**Kick-off: benchtop dispensing robot for paper boxes**

Small packaging workshops still glue the side walls of rigid paper boxes by hand. Our dealers want a benchtop dispensing robot that lays the bead on both the inner and outer wall faces. Plan for 200 a year.

**Work**
- Working travel of at least 200 x 200 mm, and 100 mm in height. The needle must face every wall, over one full turn.
- Speeds: 600 mm/s level, 300 mm/s vertical, 720 degrees/s turning.
- Load: 10 kg of work and fixture, 2 kg of dispensing tool.
- Repeatability 0.05 mm at the tip.
- Needle slant settable from 25 to 45 degrees from upright. Resetting it may move the tip by no more than 0.2 mm.
- Launch box: 71 x 147 x 22 mm, 0.8 mm card. It must be held square, and its walls give way at about 27 N.

**Fits and supplies**
- Stock Luer tips, 24 mm long.
- Glue at 4 bar from the customer's tank through 8 mm hose; shop air at 6 bar; 230 V, 200 W.
- Our bought-in hand pendant, 226 x 94 x 30 mm with a 63 mm grip, needs a place on the machine.

**Site**
- Within 500 mm wide, 700 mm deep and 950 mm high, with everything moving and all hoses. No more than 35 kg, so two people can lift it.
- Wet glue will drip on it.
- On emergency stop the tool must not drop and the box must come free.
- Dealers must reach the electrics without disturbing the axes.

**Money and shop**
- Build cost up to EUR 2,200, for a dealer price near EUR 4,500.
- We are a machining and sheet-metal shop with two fitters. Tooling is capped at EUR 5,000. Our press brake folds facing walls only to about four fifths of the distance between them.

The designer's answer:

## What gluing a box wall asks for

The box weighs almost nothing, so the hard cases are the 10 kg fixture, the 2 kg tool at speed, and a slanted needle that must turn without its tip wandering. I need three linear axes, one rotation about the vertical, and a slant set by hand.

## Which part moves

| Choice | Options | Result |
|---|---|---|
| Frame | **Fixed bridge, moving table** | Unladen, about 3 kg moves fore and aft |
| | Moving gantry over a fixed table | About 13 kg of columns, bridge and head moves for every box |
| | Arm on one post | Eight times as soft sideways with the same post |
| Level drive | **Toothed belt, 60 mm a turn** | 600 mm/s at 600 rpm |
| | Screw, 5 mm lead | 7,200 rpm, far too fast for a stepper |
| Motors | **Steppers without encoders** | Fits the cost aim |
| | Servos | Four encoders and dearer drives |
| Rotation | **Small motor riding on the lifting slide** | Plain round shaft |
| | Ball spline, motor fixed in the head | Saves 0.28 kg of moving motor, costs a spline and nut |

The columns are 23 x 90 mm with 401 mm free between base seat and bridge. Second moment sideways is (90 x 23³ - 62 x 15³)/12 = 73,800 mm⁴. At 100 N peak drive force the pair moves 100 x 401³/(24 x 69,000 x 73,800) = 0.05 mm. One post alone would move 0.42 mm.

Clear width is 340 mm. The 84 mm head travels 220 mm and keeps 18 mm from each column.

## Force on each axis

One 57 mm stepper size serves Y, X and Z. A 20-tooth, 3 mm pitch pulley has a pitch radius of 9.55 mm, so the 0.98 N m available at driver current gives 103 N standing.

| Axis | Needs | Has |
|---|---|---|
| Y, table | 12.7 kg moved | 55 N at 600 mm/s: 4.3 m/s², full speed in 42 mm |
| X, head | About 8 kg with tool | 55 N: 6.9 m/s², full speed in 26 mm |
| Z, slide | About 3.8 kg, 37 N | 70 N at 300 mm/s, plus 18 to 48 N from a spring |
| R, shaft | 2 kg at 66 mm: 0.0087 kg m² | 0.7 N m after 3:1: 80 rad/s², full speed in 0.16 s |

With 6,400 steps a turn, a step is 60/6,400 = 0.009 mm. The table runs on two 12 mm rails with four long blocks, the head on one 15 mm rail, and the slide on one 12 mm rail. Rails lie against pressed pins.

A belt lets the slide fall without power. A 0.8 N m brake on the Z motor's tail therefore holds 84 N at the belt, twice the load even without the spring.

## Keeping the tip still while the valve tilts

A pivot 82 mm up the valve would swing the tip 41 mm over 29 degrees. I strike an arc from the tip's end instead. Two curved rims on the valve holder ride on its edges, at 62 and 102 mm radius, with 0.01 mm play, for which each holder is fitted to its own arc after anodising. The tip can shift 0.02/(10.5/102 + 10.5/62) = 0.073 mm to either side, 0.15 mm between two settings; 0.02 mm play would make that 0.3 mm. Two screws in concentric slots clamp any slant from 22 to 51 degrees.

The shaft is 16 mm C45, in two 6002 bearings preloaded by a wave spring.

## Holding a card box

A twin-rod cylinder at 45 degrees pushes a V onto one corner. A hooked rear fence takes the thrust, and PTFE tape lets the box slide into the hook. Two 10 mm pistons at 0.16 MPa give 25 N, so the V's two faces press with 25 x √2 = 35 N together. To keep the long box from turning they share it unequally: about 12 N at a 110 mm lever against 23 N at 60 mm. At 0.2 MPa the harder pressed wall would see 29 N and give way, so the clamp regulator is bought preset to 0.16 MPa, under a sealed cap.

## Pieces for 200 a year

The tooling cap rules out moulds. Only the column section needs a die, and the rest is jigs.

| Pieces | Material | Process | What it asks of the shape |
|---|---|---|---|
| Bed, beam, side members, foot blocks, table, saddle, carriages, arc | 6061-T6 | Milled, anodised | Rail seats and pin holes in one set-up |
| Columns | 6063-T6 | Sawn extrusion, drilled | Two 10 mm webs for threads; dowel holes reamed on the mill |
| Shell, pan, covers, pendant holder | DC01, 1.2 to 2 mm | Laser, brake, powder | 0.3 mm a side for bends and powder |
| Head cover, motor hood | DC01, 1.2 mm | As above, one side welded on | 101 and 81 mm deep but 84 mm wide: beyond our brake |
| Flags, spring anchors | DC01 | Laser, one bend at most, zinc | Flat blanks |
| Shaft | C45 | Turned, ground, hard chromed | Undercut at the shoulder |
| Studs, spacer | 11SMnPb30 | Turned | Plain steps |
| Overlays | Polycarbonate, 0.5 mm | Cut film | Bonded flat |

To hold cost, Y and X share motor, pulley, idler, tensioner, belt dog and home flag. Rails, motors, pulleys, belts, valve, cylinder, solenoids, drivers, supply and pendant are bought.

## Leads, air and glue

The leads of X drive and head climb inside the left column; X leads stay in the bridge, and the rest reach the head through an arched conduit. Air and the glue solenoid's lead climb the right column. The glue hose and two air tubes hang free to the valve, so rotation is one turn, from -45 to 315 degrees, mostly in the unwinding direction. The glue coupling stands off the rear panel, leaving 12 mm between hose and table at full stroke.

The stop button drops the drivers' supply, the brake coil and all air valve coils. The brake closes and the clamp vents on both sides.

A fixed cover shields the Y drive, and raised trims along the deck opening keep drips out of the base.

## Assembly and service

1. Bolt the bed between the side members; fit the Y drive, shell, saddle, cover and table.
2. Dowel on the left column, then the beam, then the right column; fit the X drive and carriage.
3. Build the head on the bench and hang it on the carriage's arms.
4. Screw the foot blocks to the side members and the feet to them. Build the electrics on the pan, plug in and lift it in between the feet from below; close the rear.
5. Fit fences, clamp, valve and hoses; centre the tip.

For service the pan comes down 150 mm with its leads connected. The side members carry the feet and the pan is cut out round them, so the frame first goes on blocks 150 mm high under all four. Without the pan, 13 kg of columns, bridge and head act about 60 mm ahead of the rear feet and 12 kg of base and table about 125 mm: (13 x 60 + 12 x 125)/25 = 91 mm. The front feet stand 319 mm ahead. Blocks under the columns would end at 81 mm, and the frame would tip forward off them.

## Check against the brief

| Target | Verdict |
|---|---|
| Bead on inner and outer wall faces | Inner faces met. Outer faces missed where fence and pusher touch them: the lowest 10 to 11 mm are hidden |
| Travel 200 x 200 x 100 mm | Met: 220 x 200 x 100 mm; the ends of travel just touch the buffers |
| Full turn | Missed near the columns: at the flattest slant the valve clears them all round only within about 40 mm of the middle. It can still face each wall anywhere, and the controller must bring the head to the middle before the valve turns past a column. A wider bridge would break the 500 mm, so this stays open for the buyer |
| Speeds; 10 kg and 2 kg | To be tested loaded; the forces above suffice |
| Repeatability 0.05 mm | To be tested. At 7 m/s² the shaft alone bends about 0.1 mm, so the acceleration allowed within a bead must be worked out first, or the shaft made thicker |
| Slant 25 to 45 degrees, tip within 0.2 mm | Slant met: 22 to 51 degrees. Tip not shown: play takes up to 0.15 mm, and 0.15 mm of error in the tip's length adds 2 x 0.15 x sin 10° = 0.05 mm. The scatter of stock tips on the cone must be measured |
| Launch box square, wall under 27 N | Wall met: 23 N at the 0.16 MPa to which the regulator is preset. Squareness under that uneven push is to be tested |
| Luer tip, hose, air, pendant | Met: 24 mm tip, 8 mm glue fittings, air regulator up to 8 bar, holder 65 mm wide inside for the 63 mm grip |
| 230 V, 200 W | Not shown: 7 A x 24 V = 168 W, about 190 W from the mains, is an estimate with 5% to spare. The draw with all axes speeding up must be measured |
| 500 x 700 x 950 mm | Width at the limit: at 51 degrees valve and tubes sweep about 2 x (110 + 140) = 500 mm. That leaves no room, so the slant must be stopped nearer 45 degrees. About 605 mm deep and 820 mm high; hoses and conduit at the ends of travel to be tested |
| 35 kg | Estimated 30 kg; to be weighed |
| Glue drips | To be tested |
| Tool stays up, box released on stop | Met while the Z belt is whole: the brake holds 84 N against 37 N. Missed if it snaps: near the top the spring holds only 18 N of the slide's 37 N |
| Electrics reachable | Met from below, on blocks under all four feet: the weight acts 91 mm ahead of the rear pair. How steadily the frame stands there is to be tested |
| EUR 2,200 build, EUR 4,500 dealer price | Not costed; steppers, the plain shaft and shared drives serve it |
| Tooling EUR 5,000 | Not costed; one extrusion die and jigs serve it |

Weak spots still open:
- Lost steps go unnoticed until the next homing, so the controller must check the home sensors between boxes.
- At 7 m/s² the shaft bends about 0.1 mm at the tool's centre and more at the tip, so beads should start after run-up.
Limits I accept, as the launch box and its tip stay within them:
- Tips of another length leave the rotation axis.
- The rear fence squares boxes 26 to 44 or 48 to 80 mm longer than wide, with a gap between.

## Falling needle, hidden walls

None of these changes is in the model that follows yet, and all hold up its release:
- A snapped Z belt bypasses the brake, so the balance spring must outpull the slide's 37 N even at the top, where it now gives 18 N. Motor, brake and upper buffer must be worked out for it.
- The arc's slots, which now let the valve lean to 51 degrees, must end nearer 45 to keep it within the 500 mm width.
- Fence and pusher must be lower; how low they still hold the box is to be tested. For the buyer: how far down must the outer bead run, and may the valve turn past the columns only near the middle?

design.py (build123d, millimetres) builds the pieces and their assembly, and ends with product, the parts list, where each made piece names the folder of its shop programs. Its other words: bodies: what moves as one, the first standing still; joins: how the copies of a body hold; joints: a tree, each at 0 in the pose drawn; stops: copies that meet at the end of a range; couples: gears, screws, belts and cables; springs: their two ends; cables: drawn only; order: each copy with the way it comes from, and how far; show: about six seconds of the product at work; carries: the load of its use; yearly: how many are made in a year; spec: the ratings, loads, sizes and flows of such a product; drives: what moves each axis; tools: tool points with their payload. Part 1 of 6:

FILE: design.py
"""Four-axis benchtop glue dispenser: moving table (Y), fixed bridge (X), lifting and turning shaft (Z, R)."""

import math
from contextlib import contextmanager
from functools import cache

from build123d import *


UP, DOWN, LEFT, RIGHT, FORE, AFT = (0, 0, 1), (0, 0, -1), (-1, 0, 0), (1, 0, 0), (0, -1, 0), (0, 1, 0)
CUT = Mode.SUBTRACT
SIDES = (-1, 1)

# ---------------------------------------------------------------- standard sizes
PITCH = {3: 0.5, 4: 0.7, 5: 0.8, 6: 1}
TAP_DRILL = {3: 2.5, 4: 3.3, 5: 4.2, 6: 5}
CLEARANCE = {3: 3.4, 4: 4.5, 5: 5.5, 6: 6.6}
COUNTERBORE = {3: 6.5, 4: 8, 5: 9.5, 6: 11}
CAP_HEAD = {3: 5.5, 4: 7, 5: 8.5, 6: 10}  # ISO 4762
FLAT_HEAD = 2.24  # ISO 10642, times the thread
HEX_KEY = {3: 2.5, 4: 3, 5: 4, 6: 5}
WASHER_T, SMALL_WASHER_T, TOOTHED_T, EARTH_NUT_H = 0.8, 0.5, 1, 3.2  # ISO 7089 M4 and M3, DIN 6797 A4.3, ISO 4032 M4
STUD_HOLE, CLINCH_HOLE = 4, {3: 4.2}  # clinch stud M4; clinch nuts and standoffs
TAB_L = 9  # IEC 61210 tab 6.3
DOWEL_D, DOWEL_L, DOWEL_TIGHT, DOWEL_FREE = 4, 12, 3.98, 4.03  # ISO 2338, and its reamed holes
DOWEL_SEAT, RAIL_PIN_L, LEAD_IN = DOWEL_L / 2, 8, 0.5  # a rail lies against two short dowels, which its blocks pass over
NEMA23_W, NEMA23_L, NEMA23_HOLES, NEMA23_PILOT, NEMA23_FLANGE, NEMA23_SHAFT = 56.4, 56, 47.14, 38.1, 5, 8
NEMA17_W, NEMA17_L, NEMA17_HOLES, NEMA17_PILOT, NEMA17_SHAFT = 42.3, 40, 31, 22, 5
MOTOR_SHAFT_L, BRAKE_D, BRAKE_L = 24, 48, 21
# Miniature guides: rail width, rail height, hole pitch, block width, block length, height, gap under the block, block holes across and along
MGN12H = dict(w=12, h=8, pitch=25, block_w=27, block_l=45.4, top=13, gap=3, across=20, along=20)
MGN15C = dict(w=15, h=10, pitch=40, block_w=32, block_l=42.1, top=16, gap=4, across=25, along=20)
RAIL_COUNTERBORE = 4.5
IDLER_BEARING = (5, 11, 5, 6.9)  # 685: bore, outside, width, inner ring
SPINDLE_BEARING = (15, 32, 9, 20.4)  # 6002

# ---------------------------------------------------------------- base
BASE_X, BASE_FRONT, BASE_REAR = 170, -200, 180
FOOT_H, DECK, NOSE_R = 25, 135, 20
SKIN, THIN, PAN_T, SEAM = 1.5, 1.2, 2, 0.2
COAT_ROOM = 0.3  # on each side of a folded cover, for its powder and the scatter of its bends
PAN_TOP = FOOT_H + PAN_T
SHELL_X = BASE_X - COAT_ROOM
WALL_X = SHELL_X - SKIN
FOOT_D, FOOT_TIP_D, FOOT_WEB = 34, 24, 6
FOOT_X, FOOT_Y = 152, (-168, 151)
FEET = [(s * FOOT_X, y, FOOT_H) for s in SIDES for y in FOOT_Y]
FOOT_BLOCK_X, FOOT_BLOCK_L, FOOT_BLOCK_H, FOOT_SCREW_Y, FOOT_GRIP = 137, 40, 14, 10, 12.5
FOOT_SCREWS = [(y + s * FOOT_SCREW_Y, FOOT_H + FOOT_BLOCK_H / 2) for y in FOOT_Y for s in SIDES]
NOTCH_X, NOTCH_TOP, NOTCH_DEPTH = 133, 73, 8
OVERLAY_T = 0.5
PANEL_X, PANEL_Z = 132, 49
PANEL_FACE = BASE_FRONT + NOTCH_DEPTH + SEAM
PANEL_FRONT = PANEL_FACE + OVERLAY_T
PANEL_BACK = PANEL_FRONT + SKIN
PANEL_SCREWS = [(x, PANEL_Z + s * 16) for x in (-126, 0, 126) for s in SIDES]
ROCKER_X, TOGGLE_X, PURGE_X, SOCKET_X = -90, -30, 18, 93
ROCKER_CUT, SOCKET_CUT, SOCKET_POSTS = (28, 22), (19.5, 11), 25  # KCD4; DE-9
TOGGLE_D, PURGE_D = 6, 7
BUTTON_X, STOP_Y, RESET_Y, START_Y, LAMP_Y = 136, -68, -106, -134, -157
STOP_D, BUTTON_D, LAMP_D = 22, 16, 6  # IEC 60947-5-1 mounting holes
DECK_HOLES = [(STOP_Y, STOP_D), (RESET_Y, BUTTON_D), (START_Y, BUTTON_D), (LAMP_Y, LAMP_D)]
OVERLAY_W, OVERLAY_Y = 52, (-172, -30)
SHELL_SCREWS = [(y, 121) for y in (-100, -5)]
SHELL_SCREWS += [(169, 80)]
SIDE_T, SIDE_FRONT, SIDE_TOP, GROOVE = 11.5, -184, 130, 1
SIDE_X, SIDE_FACE = BASE_X - SIDE_T, WALL_X - COAT_ROOM
SIDE_MID = (SIDE_X + SIDE_FACE) / 2
REAR_IN = BASE_REAR - SKIN
PLATE_T = 12  # bed and beam
BED_TOP, BED_Y, BED_SPINE, BED_WING_Y = 112, (-165, 176), 62, -30
BED_WINDOW = (72, 135, -12, 158)
BED_SCREW_Y = (-19, 43, 105, 167)
PAN_SCREW_Y, REAR_SCREW_Z = (-132, -55, 35, 115), (40, 122)
DECK_WINDOW_X, TRIM_W, TRIM_WALL, TRIM_RISE = 59, 5, 1, 2

# ---------------------------------------------------------------- columns and bridge
COLUMN_T, COLUMN_Y, COLUMN_WALL, COLUMN_WEB, CAP_T = 23, (70, 160), 4, 10, 3
COLUMN_X, COLUMN_MID = BASE_X + COLUMN_T, sum(COLUMN_Y) / 2
WEB_Y = (COLUMN_MID - 17, COLUMN_MID + 17)
BRIDGE_TOP, BRIDGE_H = 615, 98
BRIDGE_BOTTOM, BRIDGE_MID = BRIDGE_TOP - BRIDGE_H, BRIDGE_TOP - BRIDGE_H / 2
BEAM_Z = (BRIDGE_BOTTOM + SKIN + COAT_ROOM, BRIDGE_TOP - SKIN - COAT_ROOM)
COLUMN_SEAT_Y, COLUMN_SEAT_TOP = (COLUMN_Y[0] + 2, COLUMN_Y[1] - 2), 116
COLUMN_FOOT_DOWELS = list(zip(WEB_Y, (35, 108)))
COLUMN_TOP_DOWELS = [(WEB_Y[1], BRIDGE_MID + s * 36) for s in SIDES]
COLUMN_FOOT_SCREWS = [(y, z) for y in WEB_Y for z in (45, 88)]
COLUMN_OUTER_SCREWS = [(WEB_Y[0], BRIDGE_MID + s * 35) for s in SIDES]
COLUMN_INNER_SCREWS = [(WEB_Y[1], BRIDGE_MID + s * 10) for s in SIDES]
DUCT_Y, DUCT_D, DUCT_LOW, DUCT_HIGH = 146.5, 17, 67, BRIDGE_MID + 30  # cable way up each column
DUCT_CLEAR_D = DUCT_D + 0.5  # each bush grips in its side member or end block and passes the column's wall freely, so the dowels alone place the column
END_T, END_REAR = 12, 157
END_X = BASE_X - END_T
BEAM_FACE = 109
BEAM_MID = BEAM_FACE + PLATE_T / 2
BEAM_SCREW_Z = [BRIDGE_MID + k * 23 for k in (-1, 0, 1)]
BEAM_DOWELS = [(BEAM_MID, BRIDGE_MID + s * 41) for s in SIDES]
FRONT_COVER_SCREWS = [(s * (BASE_X - END_T / 2), BRIDGE_MID + t * 30.5) for s in SIDES for t in SIDES]
BACK_COVER_LIP = 88
BEAM_EDGE_SCREWS = [(s * 51, BEAM_MID) for s in SIDES]
END_EDGE_SCREW_Y = 126
MOTOR_BOX_X, MOTOR_BOX_Z, MOTOR_BOX_DEPTH, MOTOR_BOX_EAR = (-167, -68), (520, 602), 21, 20
MOTOR_BOX_SCREWS = [(x, z) for x in (MOTOR_BOX_X[0] - 14.5, MOTOR_BOX_X[1] + 14.5) for z in (535, 587)]
MOTOR_WINDOW = (-160, -72, 525, 597)
BRIDGE_GLAND, GLAND_D = (-9, 561), 16
BRIDGE_GROMMET, GROMMET_HOLE = (88, 596), 16
HOLDER_Z, HOLDER_W, HOLDER_DEPTH, HOLDER_LIP = (341, 416), 68, 41, 8
HOLDER_SCREWS = [(y, z) for y in WEB_Y for z in (358, 399)]
PENDANT_X, PENDANT_T, PENDANT_Z, PENDANT_W, PENDANT_GRIP = 197, 30, (286, 512), 94, 63

# ---------------------------------------------------------------- belt axes
# Each is laid out in its own frame: z from the plate's face, y from the idler to the motor, x across the belt.
TEETH, BELT_PITCH, PULLEY_D, PULLEY_FLANGE_D, BELT_BACK = 20, 3, 18.34, 23, 1.2  # HTD 3M
BELT_LIFT, BELT_PLAY, WIDE_BELT, NARROW_BELT = 2, 0.25, 15, 10
FLANGE_T, HUB_D, HUB_L = 1, 16, 8
STRAND = PULLEY_D / 2
MM_A_TURN = TEETH * BELT_PITCH
CARRIAGE_LIFT = 26
TENSIONER, TENSIONER_SCREW_X, TENSION_TRAVEL = (36, 18, 8), 12, 5
JACK_BLOCK, JACK_Y, JACK_SCREW_X, JACK_SCREW_L = (24, 8, 12), 16, 8, 16
STUD_D, STUD_SEAT_D, STUD_PLAY = 8, 6, 0.03
DOG_L, DOG_BACK, DOG_FOOT, DOG_SCREW_X, DOG_SCREW_Y = 20, -6, 1.5, -2, 6
JAW_X, JAW_SCREW_Z, TOOTH_D = 14, 21.5, 2
SENSOR_X, SENSOR_HOLES, LEAD_WAY, LEAD_HOLE = -20, [(-3.5, 9), (3.5, 9)], 16, 14
FLAG_T, FLAG_L, FLAG_TIP, FLAG_SCREWS = 1, 16, 6, [(-12, -4), (-12, 4)]
BUFFER_D, BUFFER_H, BUFFER_STUD = 8, 6, 4

Y_AXIS = Pos(0, 0, BED_TOP)
Y_MOTOR, Y_IDLER, Y_RAIL_X, Y_RAIL_MID, Y_RAIL_L, BLOCK_PITCH = 136, -125, 42, 5, 320, 46
TABLE_Y, Y_RANGE = 15, (-110, 90)
Y_HOME = TABLE_Y + Y_RANGE[0]

HEAD_X, X_STROKE = 20, 220
X_RANGE = (-X_STROKE / 2 - HEAD_X, X_STROKE / 2 - HEAD_X)
X_BELT_Z = 555
X_AXIS = Plane((0, BEAM_FACE, X_BELT_Z), x_dir=UP, z_dir=FORE).location
X_MOTOR, X_IDLER, X_RAIL_X, X_RAIL_L, X_BLOCK_PITCH = 127, -141.5, 35, 310, 44
X_DOG_Y, X_FLAG_Y = -7, -30
X_HOME = X_STROKE / 2 + X_FLAG_Y

# ---------------------------------------------------------------- saddle, table and clamp
SADDLE_X, SADDLE_L, SADDLE_FLOOR, CHEEK_T, PAD_W = 78, 80, 7, 10, 29
TABLE_TOP, TABLE_T = 180, 10
TABLE_X, TABLE_EDGES, EAR_FRONT, EAR_RIGHT, EAR_CHAMFER = (-156, 91), (-93, 97), -193, -49, 31
TABLE_SCREWS = [(s * (SADDLE_X - CHEEK_T / 2), TABLE_Y + t * 30) for s in SIDES for t in SIDES]
TABLE_DOWELS = [(s * (SADDLE_X - CHEEK_T / 2), TABLE_Y) for s in SIDES]
SUPPORT_W, SUPPORT_T, SUPPORT_TOP, SUPPORT_SCREW_X = 52, 20, 157, 10
SUPPORT_Y = [TABLE_Y + end + s * (SADDLE_L / 2 + BUFFER_H + SUPPORT_T / 2) for s, end in zip(SIDES, Y_RANGE)]
Y_BUFFER_Z = BED_TOP + CARRIAGE_LIFT + SADDLE_FLOOR / 2
Y_COVER_X, Y_COVER_TOP, Y_COVER_LIP, Y_COVER_SCREW = 66, 160, 14, (19, 140)
Y_COVER_Y = [y + s * (SUPPORT_T / 2 + THIN) for s, y in zip(SIDES, SUPPORT_Y)]
FENCE_H = 10
BOX_X, BOX_Y, BOX_H, BOX_WALL = (-27, 44), (-62, 85), 22, 0.8
REAR_FENCE_X, REAR_FENCE_T, HOOK_DEPTH, TAPE_T = (-105, 66), 12, 12, 0.25
# The hook slides from x = 40 to 72, and the fence stands in one of two rows: it squares boxes 48 to 80, or 26 to 44, longer than wide.
FENCE_SLOTS, FENCE_HOLE_X, FENCE_ROWS = [(-100, -84), (27, 59)], (-88, -72, 55), (91.5, 55.5)
REAR_FENCE_SCREWS = [(x, FENCE_ROWS[0]) for x in FENCE_HOLE_X[::2]]
SIDE_FENCE_X, SIDE_FENCE_Y = (80, 89), (-92, 60)
SIDE_FENCE_SCREWS = [(sum(SIDE_FENCE_X) / 2, y) for y in (-80, 22)]
EYE_SCREWS = [(sum(SIDE_FENCE_X) / 2, y) for y in (38, 52)]
CLAMP_ANGLE, CLAMP_REACH = 45, 161  # from the cylinder's tail to the corner of the box
CLAMP = Pos(BOX_X[0], BOX_Y[0], TABLE_TOP) * Rot(0, 0, CLAMP_ANGLE) * Pos(-CLAMP_REACH, 0, 0)
CYLINDER, ROD_D, ROD_Y, CYLINDER_STROKE, ROD_OUT = (86, 41, 17), 6, 9, 40, 9  # TN10 x 40
CYLINDER_SCREWS, CYLINDER_PORTS = [(25, s * 17) for s in SIDES], (8, 74)
ROD_PLATE = (CYLINDER[0] + 1 + ROD_OUT, CYLINDER[0] + 9 + ROD_OUT)
PUSH_BLOCK_T, PUSH_W, PUSH_BLOCK_TOP, PUSH_SCREW_Y = 14, 40, 18, 15
PUSHER_T, PUSHER_TAIL, PUSHER_DROP, PUSHER_SLOT, JAW_TOP, TABLE_GAP = 7, 102, 143, (108, 133), 11, 1
PUSHER_SCREWS = [(ROD_PLATE[1] + PUSH_BLOCK_T / 2, s * 8) for s in SIDES]

# ---------------------------------------------------------------- head: x from its middle
HEAD = Pos(HEAD_X, 0, 0)
HEAD_W, HEAD_FRONT, HEAD_BACK, HEAD_Z, HOOD_BOTTOM = 84, -35, 66, (457, 748), 628
HEAD_IN, WELD_LIP = HEAD_W / 2 - THIN, 8
HEAD_PLATE_X = HEAD_IN - COAT_ROOM
HEAD_PLATE_T, FLOOR_T, FLOOR_TOP = 10, 4, 462
HEAD_FACE = HEAD_BACK - HEAD_PLATE_T
HEAD_SCREW_Z = (470, 580, 698)
PILLAR_L, PILLARS = 80, [(-14, 738), (26, 645)]
HOOD_BACK = HEAD_BACK + PILLAR_L + THIN
VENTS, VENT_TOP, VENT_PITCH, VENT_W, VENT_Y = 10, 724, 7.5, 2.5, (73, 141)
HEAD_GLAND, HEAD_DUCT = (20, 133), (28, 724)
X_PLATE_T, ARM_H, ARM_GAP = 9, 10, 1.5
X_PLATE_Y = (BEAM_FACE - CARRIAGE_LIFT - X_PLATE_T, BEAM_FACE - CARRIAGE_LIFT)
ARM_Z = [BRIDGE_MID + s * (BRIDGE_H / 2 + ARM_GAP + ARM_H / 2) for s in SIDES]
ARM_SCREWS, ARM_DOWELS = [(s * 31, z) for s in SIDES for z in ARM_Z], [(10, z) for z in ARM_Z]
FLOOR_SCREW_X, FLOOR_POCKET = (-27, 12, 27), (18, 1.5)

# Z axis and spindle
Z_BELT_X = -10
Z_AXIS = Plane((Z_BELT_X, HEAD_FACE, 0), x_dir=RIGHT, z_dir=FORE).location
Z_MOTOR, Z_IDLER, Z_RAIL_X, Z_RAIL_MID, Z_RAIL_L, Z_RANGE = 700, 475, 32, 585, 195, (-2, 98)
SLIDE_MID, SLIDE_H, SLIDE_T, SLIDE_X, SLIDE_STEP = 537, 90, 8, (-32, 38), 558
SLIDE_TOP = SLIDE_MID + SLIDE_H / 2
SLIDE_BACK = HEAD_FACE - MGN12H["top"]
SLIDE_FACE = SLIDE_BACK - SLIDE_T
SLIDE_LEDGE = (4, 2)  # the blocks lie against it
Z_DOG, Z_RIB_W, Z_RIB_FOOT = SLIDE_TOP - DOG_L / 2, 10, 3  # the belt slips out under the rib
Z_GROOVE_L = BELT_LIFT + NARROW_BELT + 0.5 - Z_RIB_FOOT
Z_JAW_SCREW = HEAD_FACE - SLIDE_BACK + SLIDE_T / 2
Z_FLAG_Z, Z_FLAG_SCREW_Z, Z_FLAG_H = 515, (510, 520), 18
Z_SENSOR = Z_AXIS * Pos(SLIDE_X[0] - FLAG_T / 2 - Z_BELT_X, Z_FLAG_Z + Z_RANGE[1], 0) * Rot(0, 0, 180)
SHAFT_Y, SHAFT_D, SHAFT_END, SHAFT_FLAT = 13, 16, 244, 1
SHANK_D = SHAFT_D - 0.03
HOUSING_Z, HOUSING_X, HOUSING_EAR_X, HOUSING_EAR_T, HOUSING_LIP = (470, 538), 20, 30, 8, 4
HOUSING_FRONT = SHAFT_Y - HOUSING_X
HOUSING_SCREWS, HOUSING_DOWELS = [(s * 25, z) for s in SIDES for z in (499, 531)], [(s * 25, 515) for s in SIDES]
SPINDLE = Pos(0, SHAFT_Y, 0)
LOWER_BEARING = HOUSING_Z[0] + HOUSING_LIP
UPPER_BEARING = HOUSING_Z[1] - SPINDLE_BEARING[2]
SPACER_L = UPPER_BEARING - LOWER_BEARING - SPINDLE_BEARING[2]
SUPPORT_RING_T, LIP_D, BEARING_CAP_T = 1.5, 28, 3
WAVE_SPRING = (15.2, 20, 1.5)  # bore, outside, height as fitted
LOCKNUT_Z = HOUSING_Z[1] + WAVE_SPRING[2]
HOUSING_TOP = HOUSING_Z[1] - 0.3  # the upper bearing stands proud, so the cap bears on it
CAP_SCREWS = [(s * 15, SHAFT_Y + t * 15) for s in SIDES for t in SIDES]
R_SEAT, R_SEAT_D = 549, 12
R_BELT_Z, R_BELT_W, R_BELT_BACK, R_TEETH, R_PULLEY_D = 563.5, 6, 0.63, (60, 20), (37.69, 12.22)  # GT2
R_PULLEY_RIM = 1.5
R_PULLEY_TOP = R_BELT_Z + R_BELT_W + R_PULLEY_RIM
END_SCREW, END_THREAD, END_WASHER = 5, 12, (5.3, 15, 2)  # DIN 7349: bore, outside, thickness
SHAFT_TOP = R_PULLEY_TOP - 1  # the pulley stands proud, so the end screw clamps it and the flag to the shaft's shoulder
R_MOTOR, R_PLATE_T, R_PLATE_SCREW_X = (18.5, -11), 6, (2, 22)
R_FACE = SLIDE_TOP + R_PLATE_T
R_SENSOR = Plane((-14, SLIDE_FACE, R_SEAT + FLAG_T / 2), x_dir=UP, z_dir=FORE).location
R_FLAG_R, R_FLAG_HUB, SENSOR_BEAM = 19.5, 11, 10
R_RANGE = (-45, 315)  # one turn, most of it the way that unwinds the hoses from the shaft
R_HOME = sum(R_RANGE) / 2
Z_STOP_X, Z_STOP_H, Z_STOP_SCREW_X, Z_TOP_BUFFER, Z_LOW_BUFFER = (20, 36), 18, 25, (31, 33), (-15, -2)
Z_STOP_Z = R_FACE + Z_RANGE[1] + BUFFER_H
Z_STOP_SCREWS = [(Z_STOP_SCREW_X, Z_STOP_Z + h) for h in (4.5, 13.5)]
BUSH_D, BUSH_FLANGE, BUSH_BARB, BUSH_PLAY = 20, (24, 2), (20.6, 1), 0.5
SPRING_D, SPRING_WIRE, SPRING_COILS, SPRING_FREE = 17, 1.5, 46.25, 100  # 0.3 N/mm: it takes 18 to 48 N of the slide's weight off the motor
ANCHOR_T, ANCHOR_Z, ANCHOR_HOLE, ANCHOR_W, ANCHOR_ARM, ANCHOR_FOOT = 2, (476, 736), 3, 8, 8, 29
SPRING_AT = (-30.5, HOUSING_FRONT - ANCHOR_T / 2)
ANCHOR_SCREWS = [(-15.5, z) for z in (474, 490)], [(-23, z) for z in (719.5, 739.5)]
CLIP_BORE, CLIP_T, CLIP_W, CLIP_REACH = 7.2, 1, 8, 9  # P-clips of the slide's leads
SLIDE_CLIP, ANCHOR_CLIP = (15.5, 520), (24, 731)
SPRING_ENDS = [z - s * ((ANCHOR_HOLE - SPRING_WIRE) / 2 - 0.05) for s, z in zip(SIDES, ANCHOR_Z)]
SPRING_L = SPRING_ENDS[1] - SPRING_ENDS[0]

# ---------------------------------------------------------------- tool: heights from the tip
TIP_Z, TILT = 183, 51
TOOL = HEAD * Pos(0, SHAFT_Y, TIP_Z)
VALVE = TOOL * Rot(0, -TILT, 0)
COLLAR_X, COLLAR_Y, COLLAR_H = 10, (-13, 17), 40
COLLAR_Z = (SHAFT_END - TIP_Z, SHAFT_END - TIP_Z + COLLAR_H)
COLLAR_SET_Z, COLLAR_ARC_Z = (COLLAR_Z[0] + 5, COLLAR_Z[1] - 5), (74, 90)
ARC_R, ARC_T, ARC_END, SLOT_R, SLOT_START, ARC_SHIFT = (62, 102), 8, 57, (72, 92), 9, 2
HOLDER_RIM, RIM_H, RIM_PLAY = 5, 3, 0.01
VALVE_D, YOKE, YOKE_W, YOKE_T, VALVE_TOP = 18, (66, 106), 21, 20, 146
VALVE_SCREWS = [(s * 8, 82) for s in SIDES]
GLUE_PORT, AIR_PORTS, AIR_BOSS = 55, (116, 136), 13
VALVE_FOOT, NEEDLE_D, NEEDLE_LIFT, PISTON, PISTON_D = 32, 3, 0.5, (121, 126), 14
TIP_L, LUER_D, LUER_TAPER, LUER_L, LUER_GRIP = 24, 3.95, 0.06, 7.5, 6  # 1/4 inch dispensing tip; Luer cone, ISO 80369-7

# ---------------------------------------------------------------- electrics and air in the base
SUPPLY, SUPPLY_AT, SUPPLY_HOLES = (115, 215, 30), (-88, -35), (50, 150)  # LRS-200
DRIVER, DRIVER_HOLES, DRIVERS_AT = (20.5, 86, 55), 79, [(-8 + k * 30, 0) for k in range(4)]  # DM332T
BOARD, BOARD_AT, BOARD_LIFT = (130, 90, 1.6), (45, -115), 10
BOARD_HOLES = [(x, s * 40.5) for x in (-60.5, 60.5) for s in SIDES]
# Keyed sockets on the board (JST XH, PH and ZH, Molex KK), and the 24 V terminal: x, y, turn
SOCKETS = {"Y drive": (-50.5, 39, 0), "X drive": (-20.5, 39, 0), "Z drive": (9.5, 39, 0), "R drive": (39.5, 39, 0), "Y home": (-38, 39, 0), "Bus": (24.5, 39, 0),
           "X home": (-59, 28, 90), "Z home": (-59, 15, 90), "R home": (-59, 2, 90), "24 V": (-58, -24, 270),
           "Work": (59, 28, 90), **{name: (59, 17.5 - 9 * k, 90) for k, name in enumerate(("Glue", "Clamp", "Release", "Relay", "Brake"))},
           "Enable": (-45, -39, 0), "Purge": (-27, -39, 0), "Stop": (-7, -39, 0), "Reset": (8, -39, 0), "Start": (19, -39, 0), "Lamp": (30, -39, 0), "Pendant": (47, -39, 0)}
SOCKET_H = 7
RELAY_AT, RELAY_HOLES, FILTER_AT, FILTER_HOLES = (130, 0), 38, (-95, 112), 60
RESISTOR_AT, RESISTOR_HOLES = (133, -55), [(-9.9, -9.15), (9.9, 9.15)]  # HS25
LIMITER_AT, LIMITER_HOLES = (135, 48), 28
EARTH_BAR, EARTH_BAR_AT, EARTH_BAR_HOLES, EARTH_WAYS = (6, 78, 9), (-44, 120), 68, [7 * (k - 3.5) for k in range(8)]
EARTH_AT, PAN_GROMMET, AIR_SLOTS = (-90, EARTH_BAR_AT[1] + EARTH_WAYS[-1]), (78, 146), [(x, -115) for x in range(0, 91, 9)]
CLAMP_SOLENOID = Pos(PAN_GROMMET[0], 88, PAN_TOP) * Rot(0, 0, 90)
SOLENOID, SOLENOID_HOLES, SOLENOID_PORTS = (27, 56, 18), [(-9, -19), (9, 19)], (-8, 8)  # 4V110 and 4V130
GLUE_SOLENOID = Plane((33, COLUMN_Y[1] + SOLENOID[2], 555), x_dir=DOWN, z_dir=FORE).location
INLET_AT, INLET_CUT, INLET_HOLES = (-122, 62), (28, 32), 40  # IEC 60320 C14 with fuse
FAN_AT, FAN, FAN_HOLES = (-63, 64), (60, 15), 50
REGULATOR_AT, REGULATOR_HOLES = (50, 60), [(-26, 16), (26, 16)]
CLAMP_REGULATOR_AT, CLAMP_REGULATOR_HOLES = (133, 96), [(-16, -13), (16, -13)]
SHELL_EARTH, REAR_EARTH, FRAME_EARTH, PANEL_EARTH_X = (-100, 148), (-12, 36), (115, 38), -53
REAR_GROMMET, UNION_AT, UNION_HOLES = (120, 57.5), (-27, 115), 22
UNION_STAND = 15  # it holds the glue hose 12 behind the table at the end of its stroke
REAR_GLAND, LEAD_GLAND_D = (143, 42), 12
MAINS_D, CORE_D, SIGNAL_D, SENSOR_D, MOTOR_D, Z_MOTOR_D, R_MOTOR_D = 2.5, 2, 3, 2.2, 5, 4, 3.5


# ================================================================ features
def origin(x=0, y=0, z=0):
    """Sizes that follow are the machine's; the piece's own origin lies at this point."""
    return Locations((-x, -y, -z))


def way_of(frame, way):
    return tuple(round(v, 6) + 0.0 for v in (frame * Pos(way)).position - frame.position)


def point_of(frame, *point):
    return tuple(round(v, 3) + 0.0 for v in (frame * Pos(*point)).position)


def opposite(way):
    return tuple(-v for v in way)


def at_z(z, points):
    return [(x, y, z) for x, y in points]


def at_y(y, points):
    return [(x, y, z) for x, z in points]


def at_x(x, points):
    return [(x, y, z) for y, z in points]


def grid(dx, dy, x=0, y=0):
    return [(x + s * dx / 2, y + t * dy / 2) for s in SIDES for t in SIDES]


def both(half, middle=0):
    return middle - half, middle + half


def block(xs, ys, zs, mode=Mode.ADD):
    with Locations(tuple(sum(span) / 2 for span in (xs, ys, zs))):
        Box(*(abs(b - a) for a, b in (xs, ys, zs)), mode=mode)


def facing(points, way, start=0):
    return Locations(*(Plane(Vector(p) + Vector(way) * start, z_dir=way).location for p in points))


def rod(points, way, d, length, mode=Mode.ADD, start=0):
    with facing(points, way, start):
        Cylinder(d / 2, length, align=(Align.CENTER, Align.CENTER, Align.MIN), mode=mode)


def drill(points, way, d, depth, start=0):
    rod(points, way, d, depth, CUT, start)


def tap(points, way, m, depth):
    """A blind thread, drilled three pitches deeper."""
    drill(points, way, TAP_DRILL[m], depth + 3 * PITCH[m])
    drill(points, way, m, depth)


def lead_in(points, way, d):
    with facing(points, way):
        Cone(d / 2 + LEAD_IN, d / 2, LEAD_IN, align=(Align.CENTER, Align.CENTER, Align.MIN), mode=CUT)


def seat_hole(points, way, d, depth):
    """With a lead-in for what goes in that way."""
    drill(points, way, d, depth)
    lead_in(points, way, d)


def ream(points, way, d, depth):
    """A blind dowel hole."""
    drill(points, way, round(d - 0.2, 1), depth + 1)
    seat_hole(points, way, d, depth)


def clear(points, way, m, depth, counterbore=0, countersink=False):
    drill(points, way, CLEARANCE[m], depth)
    if counterbore:
        drill(points, way, COUNTERBORE[m], counterbore)
    if countersink:
        with facing(points, way):
            Cone(FLAT_HEAD * m / 2, m / 2, (FLAT_HEAD - 1) * m / 2, align=(Align.CENTER, Align.CENTER, Align.MIN), mode=CUT)


def raise_from(sketch, height, mode=Mode.ADD, way=None):
    add(extrude(sketch, height, dir=way, mode=Mode.PRIVATE), mode=mode)


def prism(plane, corners, height, mode=Mode.ADD):
    """corners: (u, v), or (u, v, radius) where one is rounded."""
    with BuildSketch() as outline:
        with BuildLine():
            Polyline([c[:2] for c in corners], close=True)
        make_face()
        for u, v, radius in (c for c in corners if len(c) == 3):
            fillet(outline.vertices().sort_by_distance((u, v, 0))[0], radius)
    raise_from(plane * outline.sketch, height, mode, plane.z_dir)


def rounded(us, vs, radius):
    return [(us[0], vs[0], radius), (us[1], vs[0], radius), (us[1], vs[1], radius), (us[0], vs[1], radius)]


def level(z):
    return Plane.XY.offset(z)


def upright(y):
    """u along x, v along z; what is raised from it comes forward."""
    return Plane.XZ.offset(-y)


def sideways(x):
    """u along y, v along z; what is raised from it goes to the right."""
    return Plane.YZ.offset(x)


def lying_on(y, way):
    """A frame whose x is the machine's and whose z points that way from the upright plane at y."""
    return Plane((0, y, 0), x_dir=RIGHT, z_dir=way).location


def slots(plane, points, run, width, depth, angle=0):
    with BuildSketch(plane) as outline:
        with Locations(*points):
            SlotCenterToCenter(run, width, rotation=angle)
    raise_from(outline.sketch, depth, CUT, plane.z_dir)


def hexagon(z, flats, height, mode=Mode.ADD):
    with BuildSketch(level(z)) as outline:
        RegularPolygon(flats / 2, 6, major_radius=False)
    raise_from(outline.sketch, height, mode)


def turned(profile, mode=Mode.ADD):
    """profile: (diameter, z) corners of the half section."""
    with BuildSketch(Plane.XZ) as section:
        with BuildLine():
            Polyline([(d / 2, z) for d, z in profile], close=True)
        make_face()
    add(revolve(section.sketch, Axis.Z, mode=Mode.PRIVATE), mode=mode)


def tube(bore, outside, z0, z1):
    turned([(bore, z0), (outside, z0), (outside, z1), (bore, z1)])


def bend(start, end, back, up, t, leg=0, radius=None):
    """A right-angle bend whose outside corner runs from start to end: back points along the sheet it leaves, up along its leg."""
    knee = (radius or t) + t
    with BuildSketch(Plane(start, x_dir=back, z_dir=Vector(back).cross(Vector(up)))) as section:
        with Locations((knee, knee)):
            Circle(knee)
            Circle(knee - t, mode=CUT)
        Rectangle(knee, knee, align=Align.MIN, mode=Mode.INTERSECT)
        if leg:
            with Locations((0, knee)):
                Rectangle(t, leg - knee, align=Align.MIN)
    run = Vector(end) - Vector(start)
    raise_from(section.sketch, run.length, way=run.normalized())


def tray(xs, ys, t, x_walls=(0, 0), y_walls=(0, 0)):
    """A sheet on z = 0 with walls of these heights folded up; the walls across y stand between the others."""
    knee = 2 * t
    inset = lambda span, walls, by: [v - s * by * bool(wall) for s, v, wall in zip(SIDES, span, walls)]
    block(inset(xs, x_walls, knee), inset(ys, y_walls, knee), (0, t))
    for s, x, wall in zip(SIDES, xs, x_walls):
        if wall:
            y0, y1 = inset(ys, y_walls, knee + t)
            bend((x, y0, 0), (x, y1, 0), (-s, 0, 0), UP, t)
            block((x, x - s * t), ys, (knee, wall))
    for s, y, wall in zip(SIDES, ys, y_walls):
        if wall:
            x0, x1 = inset(xs, x_walls, knee + t)
            bend((x0, y, 0), (x1, y, 0), (0, -s, 0), UP, t)
            block(inset(xs, x_walls, t + SEAM), (y, y - s * t), (knee, wall))


def rail_holes(guide, length, x=0, y=0):
    count = int((length - 15) // guide["pitch"]) + 1
    return [(x, y + (k - (count - 1) / 2) * guide["pitch"]) for k in range(count)]


def rail_pins(guide, x, side, y, span):
    """The two dowels along one side of a rail."""
    return [(x + side * (guide["w"] + DOWEL_D) / 2, v) for v in both(span / 2, y)]


def block_holes(guide, x, y, pitch):
    """The screws of two blocks in a row."""
    return [p for s in SIDES for p in grid(guide["across"], guide["along"], x, y + s * pitch / 2)]


def sensor_seat(place, depth=6):
    with Locations(place):
        tap(at_z(0, SENSOR_HOLES), DOWN, 3, depth)


def drive_seat(motor, idler, t):
    """What a plate needs for a belt drive: pilot bore and threads of the motor, slot and threads of the tensioner."""
    seat_hole([(0, motor, -t)], UP, NEMA23_PILOT + 0.1, t)
    drill(at_z(0, grid(NEMA23_HOLES, NEMA23_HOLES, 0, motor)), DOWN, 4, t)
    slots(level(-t), [(0, idler)], TENSION_TRAVEL, STUD_D + 0.5, t, 90)
    drill([(s * TENSIONER_SCREW_X, idler, 0) for s in SIDES], DOWN, 4, t)
    drill([(s * JACK_SCREW_X, idler + JACK_Y, 0) for s in SIDES], DOWN, 3, t)


def carriage_seat(dog, flag, t):
    """Screws of the belt dog and threads of the home flag, in a carriage's floor."""
    clear([(DOG_SCREW_X, dog + s * DOG_SCREW_Y, CARRIAGE_LIFT + t) for s in SIDES], DOWN, 3, t, t - 4.5)
    drill([(x, flag + y, CARRIAGE_LIFT) for x, y in FLAG_SCREWS], UP, 3, t)


def tooth_places(middle):
    return [middle + (k - 2.5) * BELT_PITCH for k in range(6)]


# ================================================================ base
def column_seat(ys, bottom):
    return [(ys[0], bottom), (ys[1], bottom), (ys[1], COLUMN_SEAT_TOP, 3), (ys[0], COLUMN_SEAT_TOP, 3)]


@cache
def make_base_shell():
    """It rests on the columns' seats, and carries nothing."""
    nose, knee = (BASE_FRONT + NOSE_R, DECK - NOSE_R), 2 * SKIN
    seat = [y + s * COAT_ROOM for s, y in zip(SIDES, COLUMN_SEAT_Y)]
    with BuildPart() as part, origin(z=FOOT_H):
        block(both(SHELL_X - knee), (nose[0], BASE_REAR), (DECK - SKIN, DECK))
        bend((-SHELL_X + knee, BASE_FRONT, DECK), (SHELL_X - knee, BASE_FRONT, DECK), AFT, DOWN, SKIN, radius=NOSE_R - SKIN)
        block(both(WALL_X - SEAM), (BASE_FRONT, BASE_FRONT + SKIN), (FOOT_H, nose[1]))
        for s in SIDES:
            bend((s * SHELL_X, nose[0] + SKIN, DECK), (s * SHELL_X, BASE_REAR, DECK), (-s, 0, 0), DOWN, SKIN)
            with BuildSketch(sideways(s * SHELL_X)) as side:
                with Locations(nose):
                    Circle(NOSE_R)
                with Locations((BASE_FRONT, FOOT_H)):
                    Rectangle(NOSE_R, nose[1] - FOOT_H, align=Align.MIN)
                with Locations((nose[0], FOOT_H)):
                    Rectangle(BASE_REAR - nose[0], DECK - FOOT_H, align=Align.MIN)
                with Locations((BASE_FRONT, FOOT_H)):
                    Rectangle(BASE_REAR - BASE_FRONT, DECK - knee - FOOT_H, align=Align.MIN, mode=Mode.INTERSECT)
            raise_from(side.sketch, SKIN, way=(-s, 0, 0))
            clear(at_x(s * SHELL_X, SHELL_SCREWS), (-s, 0, 0), 4, SKIN)
        prism(sideways(-SHELL_X), column_seat(seat, FOOT_H), 2 * SHELL_X, CUT)
        block(both(NOTCH_X + SKIN + SEAM), (BASE_FRONT, BASE_FRONT + SKIN), (FOOT_H, NOTCH_TOP + SKIN + SEAM), CUT)
        prism(level(DECK - SKIN), rounded(both(DECK_WINDOW_X), (Y_COVER_Y[0] + 0.7, Y_COVER_Y[1] - 0.7), 0.5), SKIN, CUT)
        for y, d in DECK_HOLES:
            drill([(BUTTON_X, y, DECK)], DOWN, d + 0.3, SKIN)
        drill(at_z(DECK, [SHELL_EARTH]), DOWN, STUD_HOLE, SKIN)
    return part.part


@cache
def make_deck_overlay():
    with BuildPart() as part, origin(BUTTON_X, STOP_Y):
        prism(level(0), rounded(both(OVERLAY_W / 2, BUTTON_X), OVERLAY_Y, 22), OVERLAY_T)
        for y, d in DECK_HOLES:
            drill([(BUTTON_X, y, 0)], UP, d + 0.3, OVERLAY_T)
    return part.part


def panel_holes(t, play=0):
    """Holes that the front panel and its overlay share; the face lies on y = 0."""
    clear(at_y(0, PANEL_SCREWS), AFT, 3, t)
    drill([(x, 0, PANEL_Z) for x in both(SOCKET_POSTS / 2, SOCKET_X)], AFT, 3.2, t)
    for x, (w, h) in ((ROCKER_X, ROCKER_CUT), (SOCKET_X, SOCKET_CUT)):
        block(both(w / 2 + play, x), (0, t), both(h / 2, PANEL_Z), CUT)
    for x, d in ((TOGGLE_X, TOGGLE_D), (PURGE_X, PURGE_D)):
        drill([(x, 0, PANEL_Z)], AFT, d + 0.3, t)


@cache
def make_front_panel():
    """Its three rims line the recess in the shell."""
    rim = PANEL_BACK - BASE_FRONT
    with BuildPart() as part, origin(z=PANEL_Z):
        with Locations(lying_on(SKIN, FORE)):
            tray(both(NOTCH_X + SKIN), (FOOT_H, NOTCH_TOP + SKIN), SKIN, (rim, rim), (0, rim))
        panel_holes(SKIN)
        drill([(PANEL_EARTH_X, 0, PANEL_Z)], AFT, STUD_HOLE, SKIN)
    return part.part


@cache
def make_panel_overlay():
    with BuildPart() as part, origin(z=PANEL_Z):
        prism(upright(OVERLAY_T), rounded(both(NOTCH_X - SKIN), (FOOT_H, NOTCH_TOP - SKIN), 1), OVERLAY_T)
        panel_holes(OVERLAY_T, 0.6)
    return part.part


SUPPLY_SCREWS = grid(*SUPPLY_HOLES, *SUPPLY_AT)
DRIVER_SCREWS = [(x, v) for x, y in DRIVERS_AT for v in both(DRIVER_HOLES / 2, y)]
RELAY_SCREWS = [(RELAY_AT[0], y) for y in both(RELAY_HOLES / 2, RELAY_AT[1])]
FILTER_SCREWS = [(x, FILTER_AT[1]) for x in both(FILTER_HOLES / 2, FILTER_AT[0])]
RESISTOR_SCREWS = [(RESISTOR_AT[0] + x, RESISTOR_AT[1] + y) for x, y in RESISTOR_HOLES]
LIMITER_SCREWS = [(LIMITER_AT[0], y) for y in both(LIMITER_HOLES / 2, LIMITER_AT[1])]
EARTH_BAR_SCREWS = [(EARTH_BAR_AT[0], y) for y in both(EARTH_BAR_HOLES / 2, EARTH_BAR_AT[1])]
PAN_NUTS = DRIVER_SCREWS + RELAY_SCREWS + FILTER_SCREWS + RESISTOR_SCREWS + LIMITER_SCREWS + EARTH_BAR_SCREWS + [point_of(CLAMP_SOLENOID, x, y, 0)[:2] for x, y in SOLENOID_HOLES]
STANDOFFS = [(BOARD_AT[0] + x, BOARD_AT[1] + y) for x, y in BOARD_HOLES]
PAN_SCREWS = [(s * SIDE_MID, y) for s in SIDES for y in PAN_SCREW_Y]
REAR_SCREWS = [(s * SIDE_MID, z) for s in SIDES for z in REAR_SCREW_Z]


@cache
def make_pan():
    """Its corners are cut out round the feet, so that it comes down past them."""
    edge, knee = WALL_X - SEAM, 2 * PAN_T
    front, rear = [y - s * (FOOT_BLOCK_L / 2 + 1) for s, y in zip(SIDES, FOOT_Y)]
    with BuildPart() as part, origin(z=FOOT_H):
        root = PANEL_BACK + knee
        half = [(PANEL_X, REAR_IN - SEAM), (PANEL_X, rear, 2), (edge, rear, 2), (edge, front, 2), (PANEL_X, front, 2), (PANEL_X, root)]
        prism(level(FOOT_H), half + [(-x, *rest) for x, *rest in reversed(half)], PAN_T)
        bend((-PANEL_X, PANEL_BACK, FOOT_H), (PANEL_X, PANEL_BACK, FOOT_H), AFT, UP, PAN_T, NOTCH_TOP + 4 - FOOT_H)
        prism(upright(PANEL_BACK + PAN_T), rounded((-110, -10), both(12.5, PANEL_Z), 3), PAN_T, CUT)
        prism(upright(PANEL_BACK + PAN_T), rounded((10, 112), both(12.5, PANEL_Z), 3), PAN_T, CUT)
        drill(at_y(PANEL_BACK, PANEL_SCREWS), AFT, CLINCH_HOLE[3], PAN_T)
        clear(at_z(FOOT_H, PAN_SCREWS + SUPPLY_SCREWS), UP, 4, PAN_T)
        drill(at_z(FOOT_H, STANDOFFS + PAN_NUTS), UP, CLINCH_HOLE[3], PAN_T)
        drill(at_z(FOOT_H, [EARTH_AT]), UP, STUD_HOLE, PAN_T)
        drill(at_z(FOOT_H, [PAN_GROMMET]), UP, GROMMET_HOLE, PAN_T)
        slots(level(FOOT_H), AIR_SLOTS, 50, 4, PAN_T, 90)
    return part.part


INLET_SCREWS = [(x, INLET_AT[1]) for x in both(INLET_HOLES / 2, INLET_AT[0])]
FAN_SCREWS = grid(FAN_HOLES, FAN_HOLES, *FAN_AT)
REGULATOR_SCREWS = [(at[0] + x, at[1] + z) for at, holes in ((REGULATOR_AT, REGULATOR_HOLES), (CLAMP_REGULATOR_AT, CLAMP_REGULATOR_HOLES)) for x, z in holes]
UNION_SCREWS = [(x, UNION_AT[1]) for x in both(UNION_HOLES / 2, UNION_AT[0])]
REAR_NUTS = INLET_SCREWS + REGULATOR_SCREWS + UNION_SCREWS


@cache
def make_rear_panel():
    with BuildPart() as part, origin(y=REAR_IN, z=FOOT_H):
        prism(upright(BASE_REAR), rounded(both(WALL_X - SEAM), (FOOT_H, DECK - SKIN - SEAM), 2), SKIN)
        clear(at_y(REAR_IN, REAR_SCREWS), AFT, 4, SKIN)
        block(both(INLET_CUT[0] / 2, INLET_AT[0]), (REAR_IN, BASE_REAR), both(INLET_CUT[1] / 2, INLET_AT[1]), CUT)
        drill(at_y(REAR_IN, REAR_NUTS), AFT, CLINCH_HOLE[3], SKIN)
        clear(at_y(REAR_IN, FAN_SCREWS), AFT, 3, SKIN)
        drill(at_y(REAR_IN, [REAR_GLAND]), AFT, LEAD_GLAND_D + 0.3, SKIN)
        drill(at_y(REAR_IN, [REAR_GROMMET]), AFT, GROMMET_HOLE, SKIN)
        drill(at_y(REAR_IN, [REAR_EARTH]), AFT, STUD_HOLE, SKIN)
        slots(upright(BASE_REAR), [(FAN_AT[0], FAN_AT[1] + k * 7) for k in range(-3, 4)], 34, 4, SKIN)
    return part.part


BED_SCREWS = [(BASE_X if COLUMN_SEAT_Y[0] < y < COLUMN_SEAT_Y[1] else SIDE_FACE, y, BED_TOP - PLATE_T / 2) for y in BED_SCREW_Y]
SIDE_CHAMFER = 1


@cache
def make_right_side_member():
    """The column's seat stands out through the shell, so the gantry is screwed and dowelled metal on metal."""
    section = [(SIDE_X, PAN_TOP), (SIDE_FACE, PAN_TOP), (SIDE_FACE, SIDE_TOP - SIDE_CHAMFER), (SIDE_FACE - SIDE_CHAMFER, SIDE_TOP), (SIDE_X, SIDE_TOP)]
    with BuildPart() as part, origin(x=SIDE_X, z=PAN_TOP):
        prism(upright(REAR_IN), section, REAR_IN - SIDE_FRONT)
        prism(sideways(SIDE_FACE), column_seat(COLUMN_SEAT_Y, PAN_TOP), BASE_X - SIDE_FACE)
        block((SIDE_X, SIDE_X + GROOVE), (SIDE_FRONT, REAR_IN), (BED_TOP - PLATE_T, BED_TOP + 0.1), CUT)
        clear(BED_SCREWS, LEFT, 6, SIDE_T, countersink=True)
        clear(at_x(BASE_X, COLUMN_FOOT_SCREWS), LEFT, 6, SIDE_T)
        ream(at_x(BASE_X, COLUMN_FOOT_DOWELS), LEFT, DOWEL_TIGHT, DOWEL_SEAT)
        drill(at_x(BASE_X, SHELL_SCREWS + [FRAME_EARTH]), LEFT, 4, SIDE_T)
        drill([(BASE_X, DUCT_Y, DUCT_LOW)], LEFT, DUCT_D, SIDE_T)
        drill(at_x(BASE_X, FOOT_SCREWS), LEFT, 5, SIDE_T)
        tap([(SIDE_MID, y, PAN_TOP) for y in PAN_SCREW_Y], UP, 4, 9.5)
        tap([(SIDE_MID, REAR_IN, z) for z in REAR_SCREW_Z], FORE, 4, 8)
    return part.part


@cache
def make_left_side_member():
    with BuildPart() as part:
        add(mirror(make_right_side_member(), Plane.YZ, mode=Mode.PRIVATE))
    return part.part


@cache
def make_foot_block():
    """As it stands at the right, on its foot; turned round it serves the left."""
    width = SIDE_X - FOOT_BLOCK_X
    with BuildPart() as part, origin(FOOT_X):
        block((FOOT_BLOCK_X, SIDE_X), both(FOOT_BLOCK_L / 2), (0, FOOT_BLOCK_H))
        drill([(FOOT_X, 0, 0)], UP, 6, FOOT_BLOCK_H)
        clear([(FOOT_BLOCK_X, y, FOOT_BLOCK_H / 2) for y in both(FOOT_SCREW_Y)], RIGHT, 5, width, width - FOOT_GRIP)
    return part.part


Y_RAIL_SCREWS = [p for s in SIDES for p in rail_holes(MGN12H, Y_RAIL_L, s * Y_RAIL_X, Y_RAIL_MID)]
Y_RAIL_PINS = [p for s in SIDES for p in rail_pins(MGN12H, s * Y_RAIL_X, s, Y_RAIL_MID, 250)]
Y_SENSOR = Pos(SENSOR_X, Y_HOME, 0) * Rot(0, 0, 180)
SUPPORT_SCREWS = [(s * SUPPORT_SCREW_X, y) for s in SIDES for y in SUPPORT_Y]


@cache
def make_bed():
    edge = SIDE_X + GROOVE
    half = [(edge, BED_Y[1]), (edge, BED_WING_Y), (BED_SPINE, BED_WING_Y, 12), (BED_SPINE, BED_Y[0], 5)]
    with BuildPart() as part:
        prism(level(-PLATE_T), half + [(-x, *rest) for x, *rest in reversed(half)], PLATE_T)
        for s in SIDES:
            prism(level(-PLATE_T), rounded([s * x for x in BED_WINDOW[:2]], BED_WINDOW[2:], 12), PLATE_T, CUT)
            tap([(s * edge, y, -PLATE_T / 2) for y in BED_SCREW_Y], (-s, 0, 0), 6, 13)
        drive_seat(Y_MOTOR, Y_IDLER, PLATE_T)
        tap(at_z(0, Y_RAIL_SCREWS), DOWN, 3, 6)
        ream(at_z(0, Y_RAIL_PINS), DOWN, DOWEL_TIGHT, DOWEL_SEAT)
        drill(at_z(0, SUPPORT_SCREWS), DOWN, 5, PLATE_T)
        sensor_seat(Y_SENSOR)
        drill([(SENSOR_X, Y_HOME + LEAD_WAY, 0)], DOWN, LEAD_HOLE, PLATE_T)  # way for the sensor's lead
    return part.part


@cache
def make_cover_support():
    """Stands on z = 0; its buffer looks along +y."""
    height = SUPPORT_TOP - BED_TOP
    with BuildPart() as part:
        block(both(SUPPORT_W / 2), both(SUPPORT_T / 2), (0, height))
        clear([(s * SUPPORT_SCREW_X, 0, height) for s in SIDES], DOWN, 5, height, height - 21)
        tap([(s * Y_COVER_SCREW[0], -SUPPORT_T / 2, Y_COVER_SCREW[1] - BED_TOP) for s in SIDES], AFT, 4, 8)
        tap([(0, SUPPORT_T / 2, Y_BUFFER_Z - BED_TOP)], FORE, 3, 6)
    return part.part


@cache
def make_y_cover():
    drop = Y_COVER_TOP - DECK - SEAM
    with BuildPart() as part, origin(z=Y_COVER_TOP):
        with Locations(Pos(0, 0, Y_COVER_TOP) * Rot(0, 180, 90)):
            tray(Y_COVER_Y, both(Y_COVER_X), THIN, (drop, drop), (Y_COVER_LIP, Y_COVER_LIP))
        for s, y in zip(SIDES, Y_COVER_Y):
            clear([(t * Y_COVER_SCREW[0], y, Y_COVER_SCREW[1]) for t in SIDES], (0, -s, 0), 4, THIN)
    return part.part

# ================================================================ belt drives
def belt_band(width):
    """Where the face between a pulley's flanges begins and ends."""
    return BELT_LIFT - BELT_PLAY, BELT_LIFT + width + BELT_PLAY


def idler_seat(width):
    return BELT_LIFT + width / 2 - IDLER_BEARING[2]


def stud_profile(width, t):
    seat, journal, spigot = idler_seat(width), IDLER_BEARING[0] - 0.02, STUD_SEAT_D - STUD_PLAY
    top, foot = seat + 2 * IDLER_BEARING[2] - 0.2, -t - TENSIONER[2] + 0.5
    return [(0, foot), (spigot - 1, foot), (spigot, foot + 0.5), (spigot, -t), (STUD_D, -t), (STUD_D, seat - 1), (6.8, seat - 1), (6.8, seat),
            (journal, seat), (journal, top - 0.3), (journal - 0.6, top), (0, top)]


def stud(width, t):
    profile = stud_profile(width, t)
    with BuildPart() as part:
        turned(profile)
        tap([(0, 0, profile[-1][1])], DOWN, 3, 7)
    return part.part


@cache
def make_long_stud():
    return stud(WIDE_BELT, PLATE_T)


@cache
def make_short_stud():
    return stud(NARROW_BELT, HEAD_PLATE_T)


@cache
def make_tensioner():
    w, length, t = TENSIONER
    with BuildPart() as part:
        prism(level(0), rounded(both(w / 2), both(length / 2), 3), t)
        slots(level(0), [(s * TENSIONER_SCREW_X, 0) for s in SIDES], TENSION_TRAVEL, CLEARANCE[4], t, 90)
        drill([(0, 0, 0)], UP, STUD_SEAT_D, t)
    return part.part


@cache
def make_jack_block():
    w, length, h = JACK_BLOCK
    with BuildPart() as part:
        block(both(w / 2), both(length / 2), (0, h))
        clear([(s * JACK_SCREW_X, 0, 0) for s in SIDES], UP, 3, h)
        drill([(0, -length / 2, h / 2)], AFT, 4, length)
    return part.part


@cache
def make_belt_dog():
    with BuildPart() as part:
        block((DOG_BACK, STRAND), both(DOG_L / 2), (DOG_FOOT, CARRIAGE_LIFT))
        drill([(STRAND, y, DOG_FOOT) for y in tooth_places(0)], UP, TOOTH_D, WIDE_BELT + 1)  # grooves for the belt's teeth
        tap([(DOG_SCREW_X, s * DOG_SCREW_Y, CARRIAGE_LIFT) for s in SIDES], DOWN, 3, 7)
        tap([(STRAND, s * DOG_SCREW_Y, JAW_SCREW_Z) for s in SIDES], LEFT, 3, 6)
    return part.part


def jaw(width, screw_z):
    with BuildPart() as part:
        block((STRAND, JAW_X), both(DOG_L / 2), (DOG_FOOT, screw_z + 3.5))
        block((STRAND, STRAND + BELT_BACK), both(DOG_L / 2), (DOG_FOOT, BELT_LIFT + width + 0.5), CUT)
        clear([(JAW_X, s * DOG_SCREW_Y, screw_z) for s in SIDES], LEFT, 3, JAW_X - STRAND)
    return part.part


@cache
def make_wide_jaw():
    return jaw(WIDE_BELT, JAW_SCREW_Z)


@cache
def make_narrow_jaw():
    return jaw(NARROW_BELT, Z_JAW_SCREW)


@cache
def make_home_flag():
    blade = SENSOR_X - FLAG_T / 2
    with BuildPart() as part, origin(blade, 0, CARRIAGE_LIFT):
        block((blade + 2 * FLAG_T, DOG_BACK - 1), both(FLAG_L / 2), (CARRIAGE_LIFT - FLAG_T, CARRIAGE_LIFT))
        bend((blade, -FLAG_L / 2, CARRIAGE_LIFT), (blade, FLAG_L / 2, CARRIAGE_LIFT), RIGHT, DOWN, FLAG_T, CARRIAGE_LIFT - FLAG_TIP)
        clear(at_z(CARRIAGE_LIFT, FLAG_SCREWS), DOWN, 3, FLAG_T)
    return part.part


# ================================================================ saddle, table and clamp
SADDLE_SCREWS = [p for s in SIDES for p in block_holes(MGN12H, s * Y_RAIL_X, 0, BLOCK_PITCH)]
SADDLE_GRIP = 17


@cache
def make_saddle():
    floor, top, pads = CARRIAGE_LIFT + SADDLE_FLOOR, TABLE_TOP - TABLE_T - BED_TOP, MGN12H["top"]
    with BuildPart() as part:
        block(both(SADDLE_X), both(SADDLE_L / 2), (CARRIAGE_LIFT, top))
        block(both(SADDLE_X - CHEEK_T), both(SADDLE_L / 2), (floor, top), CUT)
        for s in SIDES:
            block([s * (Y_RAIL_X + x) for x in both(PAD_W / 2)], both(SADDLE_L / 2), (pads, CARRIAGE_LIFT))
        clear(at_z(floor, SADDLE_SCREWS), DOWN, 3, floor - pads, floor - pads - SADDLE_GRIP)
        carriage_seat(0, 0, SADDLE_FLOOR)
        tap([(x, y - TABLE_Y, top) for x, y in TABLE_SCREWS], DOWN, 5, 13)
        ream([(x, y - TABLE_Y, top) for x, y in TABLE_DOWELS], DOWN, DOWEL_TIGHT, DOWEL_SEAT)
    return part.part


@cache
def make_table():
    (left, right), (front, rear) = TABLE_X, TABLE_EDGES
    corners = [(right, front), (right, rear), (left, rear), (left, EAR_FRONT + EAR_CHAMFER), (left + EAR_CHAMFER, EAR_FRONT), (EAR_RIGHT, EAR_FRONT)]
    outline = [(x, y, 3) for x, y in corners] + [(EAR_RIGHT, front, 7)]
    with BuildPart() as part, origin(y=TABLE_Y):
        prism(level(-TABLE_T), outline, TABLE_T)
        clear(at_z(0, TABLE_SCREWS), DOWN, 5, TABLE_T, 5.5)
        seat_hole(at_z(-TABLE_T, TABLE_DOWELS), UP, DOWEL_FREE, TABLE_T)
        drill(at_z(0, [(x, y) for x in FENCE_HOLE_X for y in FENCE_ROWS] + SIDE_FENCE_SCREWS), DOWN, 4, TABLE_T)
        drill([(*point_of(CLAMP, u, v, 0)[:2], 0) for u, v in CYLINDER_SCREWS], DOWN, 3, TABLE_T)
    return part.part


@cache
def make_rear_fence():
    (left, right), (x, y) = REAR_FENCE_X, (BOX_X[1], BOX_Y[1])
    with BuildPart() as part, origin(x, y):
        prism(level(0), [(left, y + TAPE_T), (x, y + TAPE_T), (x, y - HOOK_DEPTH), (right, y - HOOK_DEPTH), (right, y + REAR_FENCE_T), (left, y + REAR_FENCE_T)], FENCE_H)
        drill([(x - 1.5, y - 1.5, 0)], UP, 7, FENCE_H)  # relief for the corner of the box
        for start, end in FENCE_SLOTS:
            slots(level(0), [((start + end) / 2, FENCE_ROWS[0])], end - start, CLEARANCE[4], FENCE_H)
    return part.part


@cache
def make_side_fence():
    with BuildPart() as part, origin(SIDE_FENCE_X[0]):
        block(SIDE_FENCE_X, SIDE_FENCE_Y, (0, FENCE_H))
        clear(at_z(0, SIDE_FENCE_SCREWS), UP, 4, FENCE_H)
        drill(at_z(0, EYE_SCREWS), UP, 3, FENCE_H)
    return part.part


PUSH_SCREWS = [(s * PUSH_SCREW_Y, CYLINDER[2] / 2) for s in SIDES]
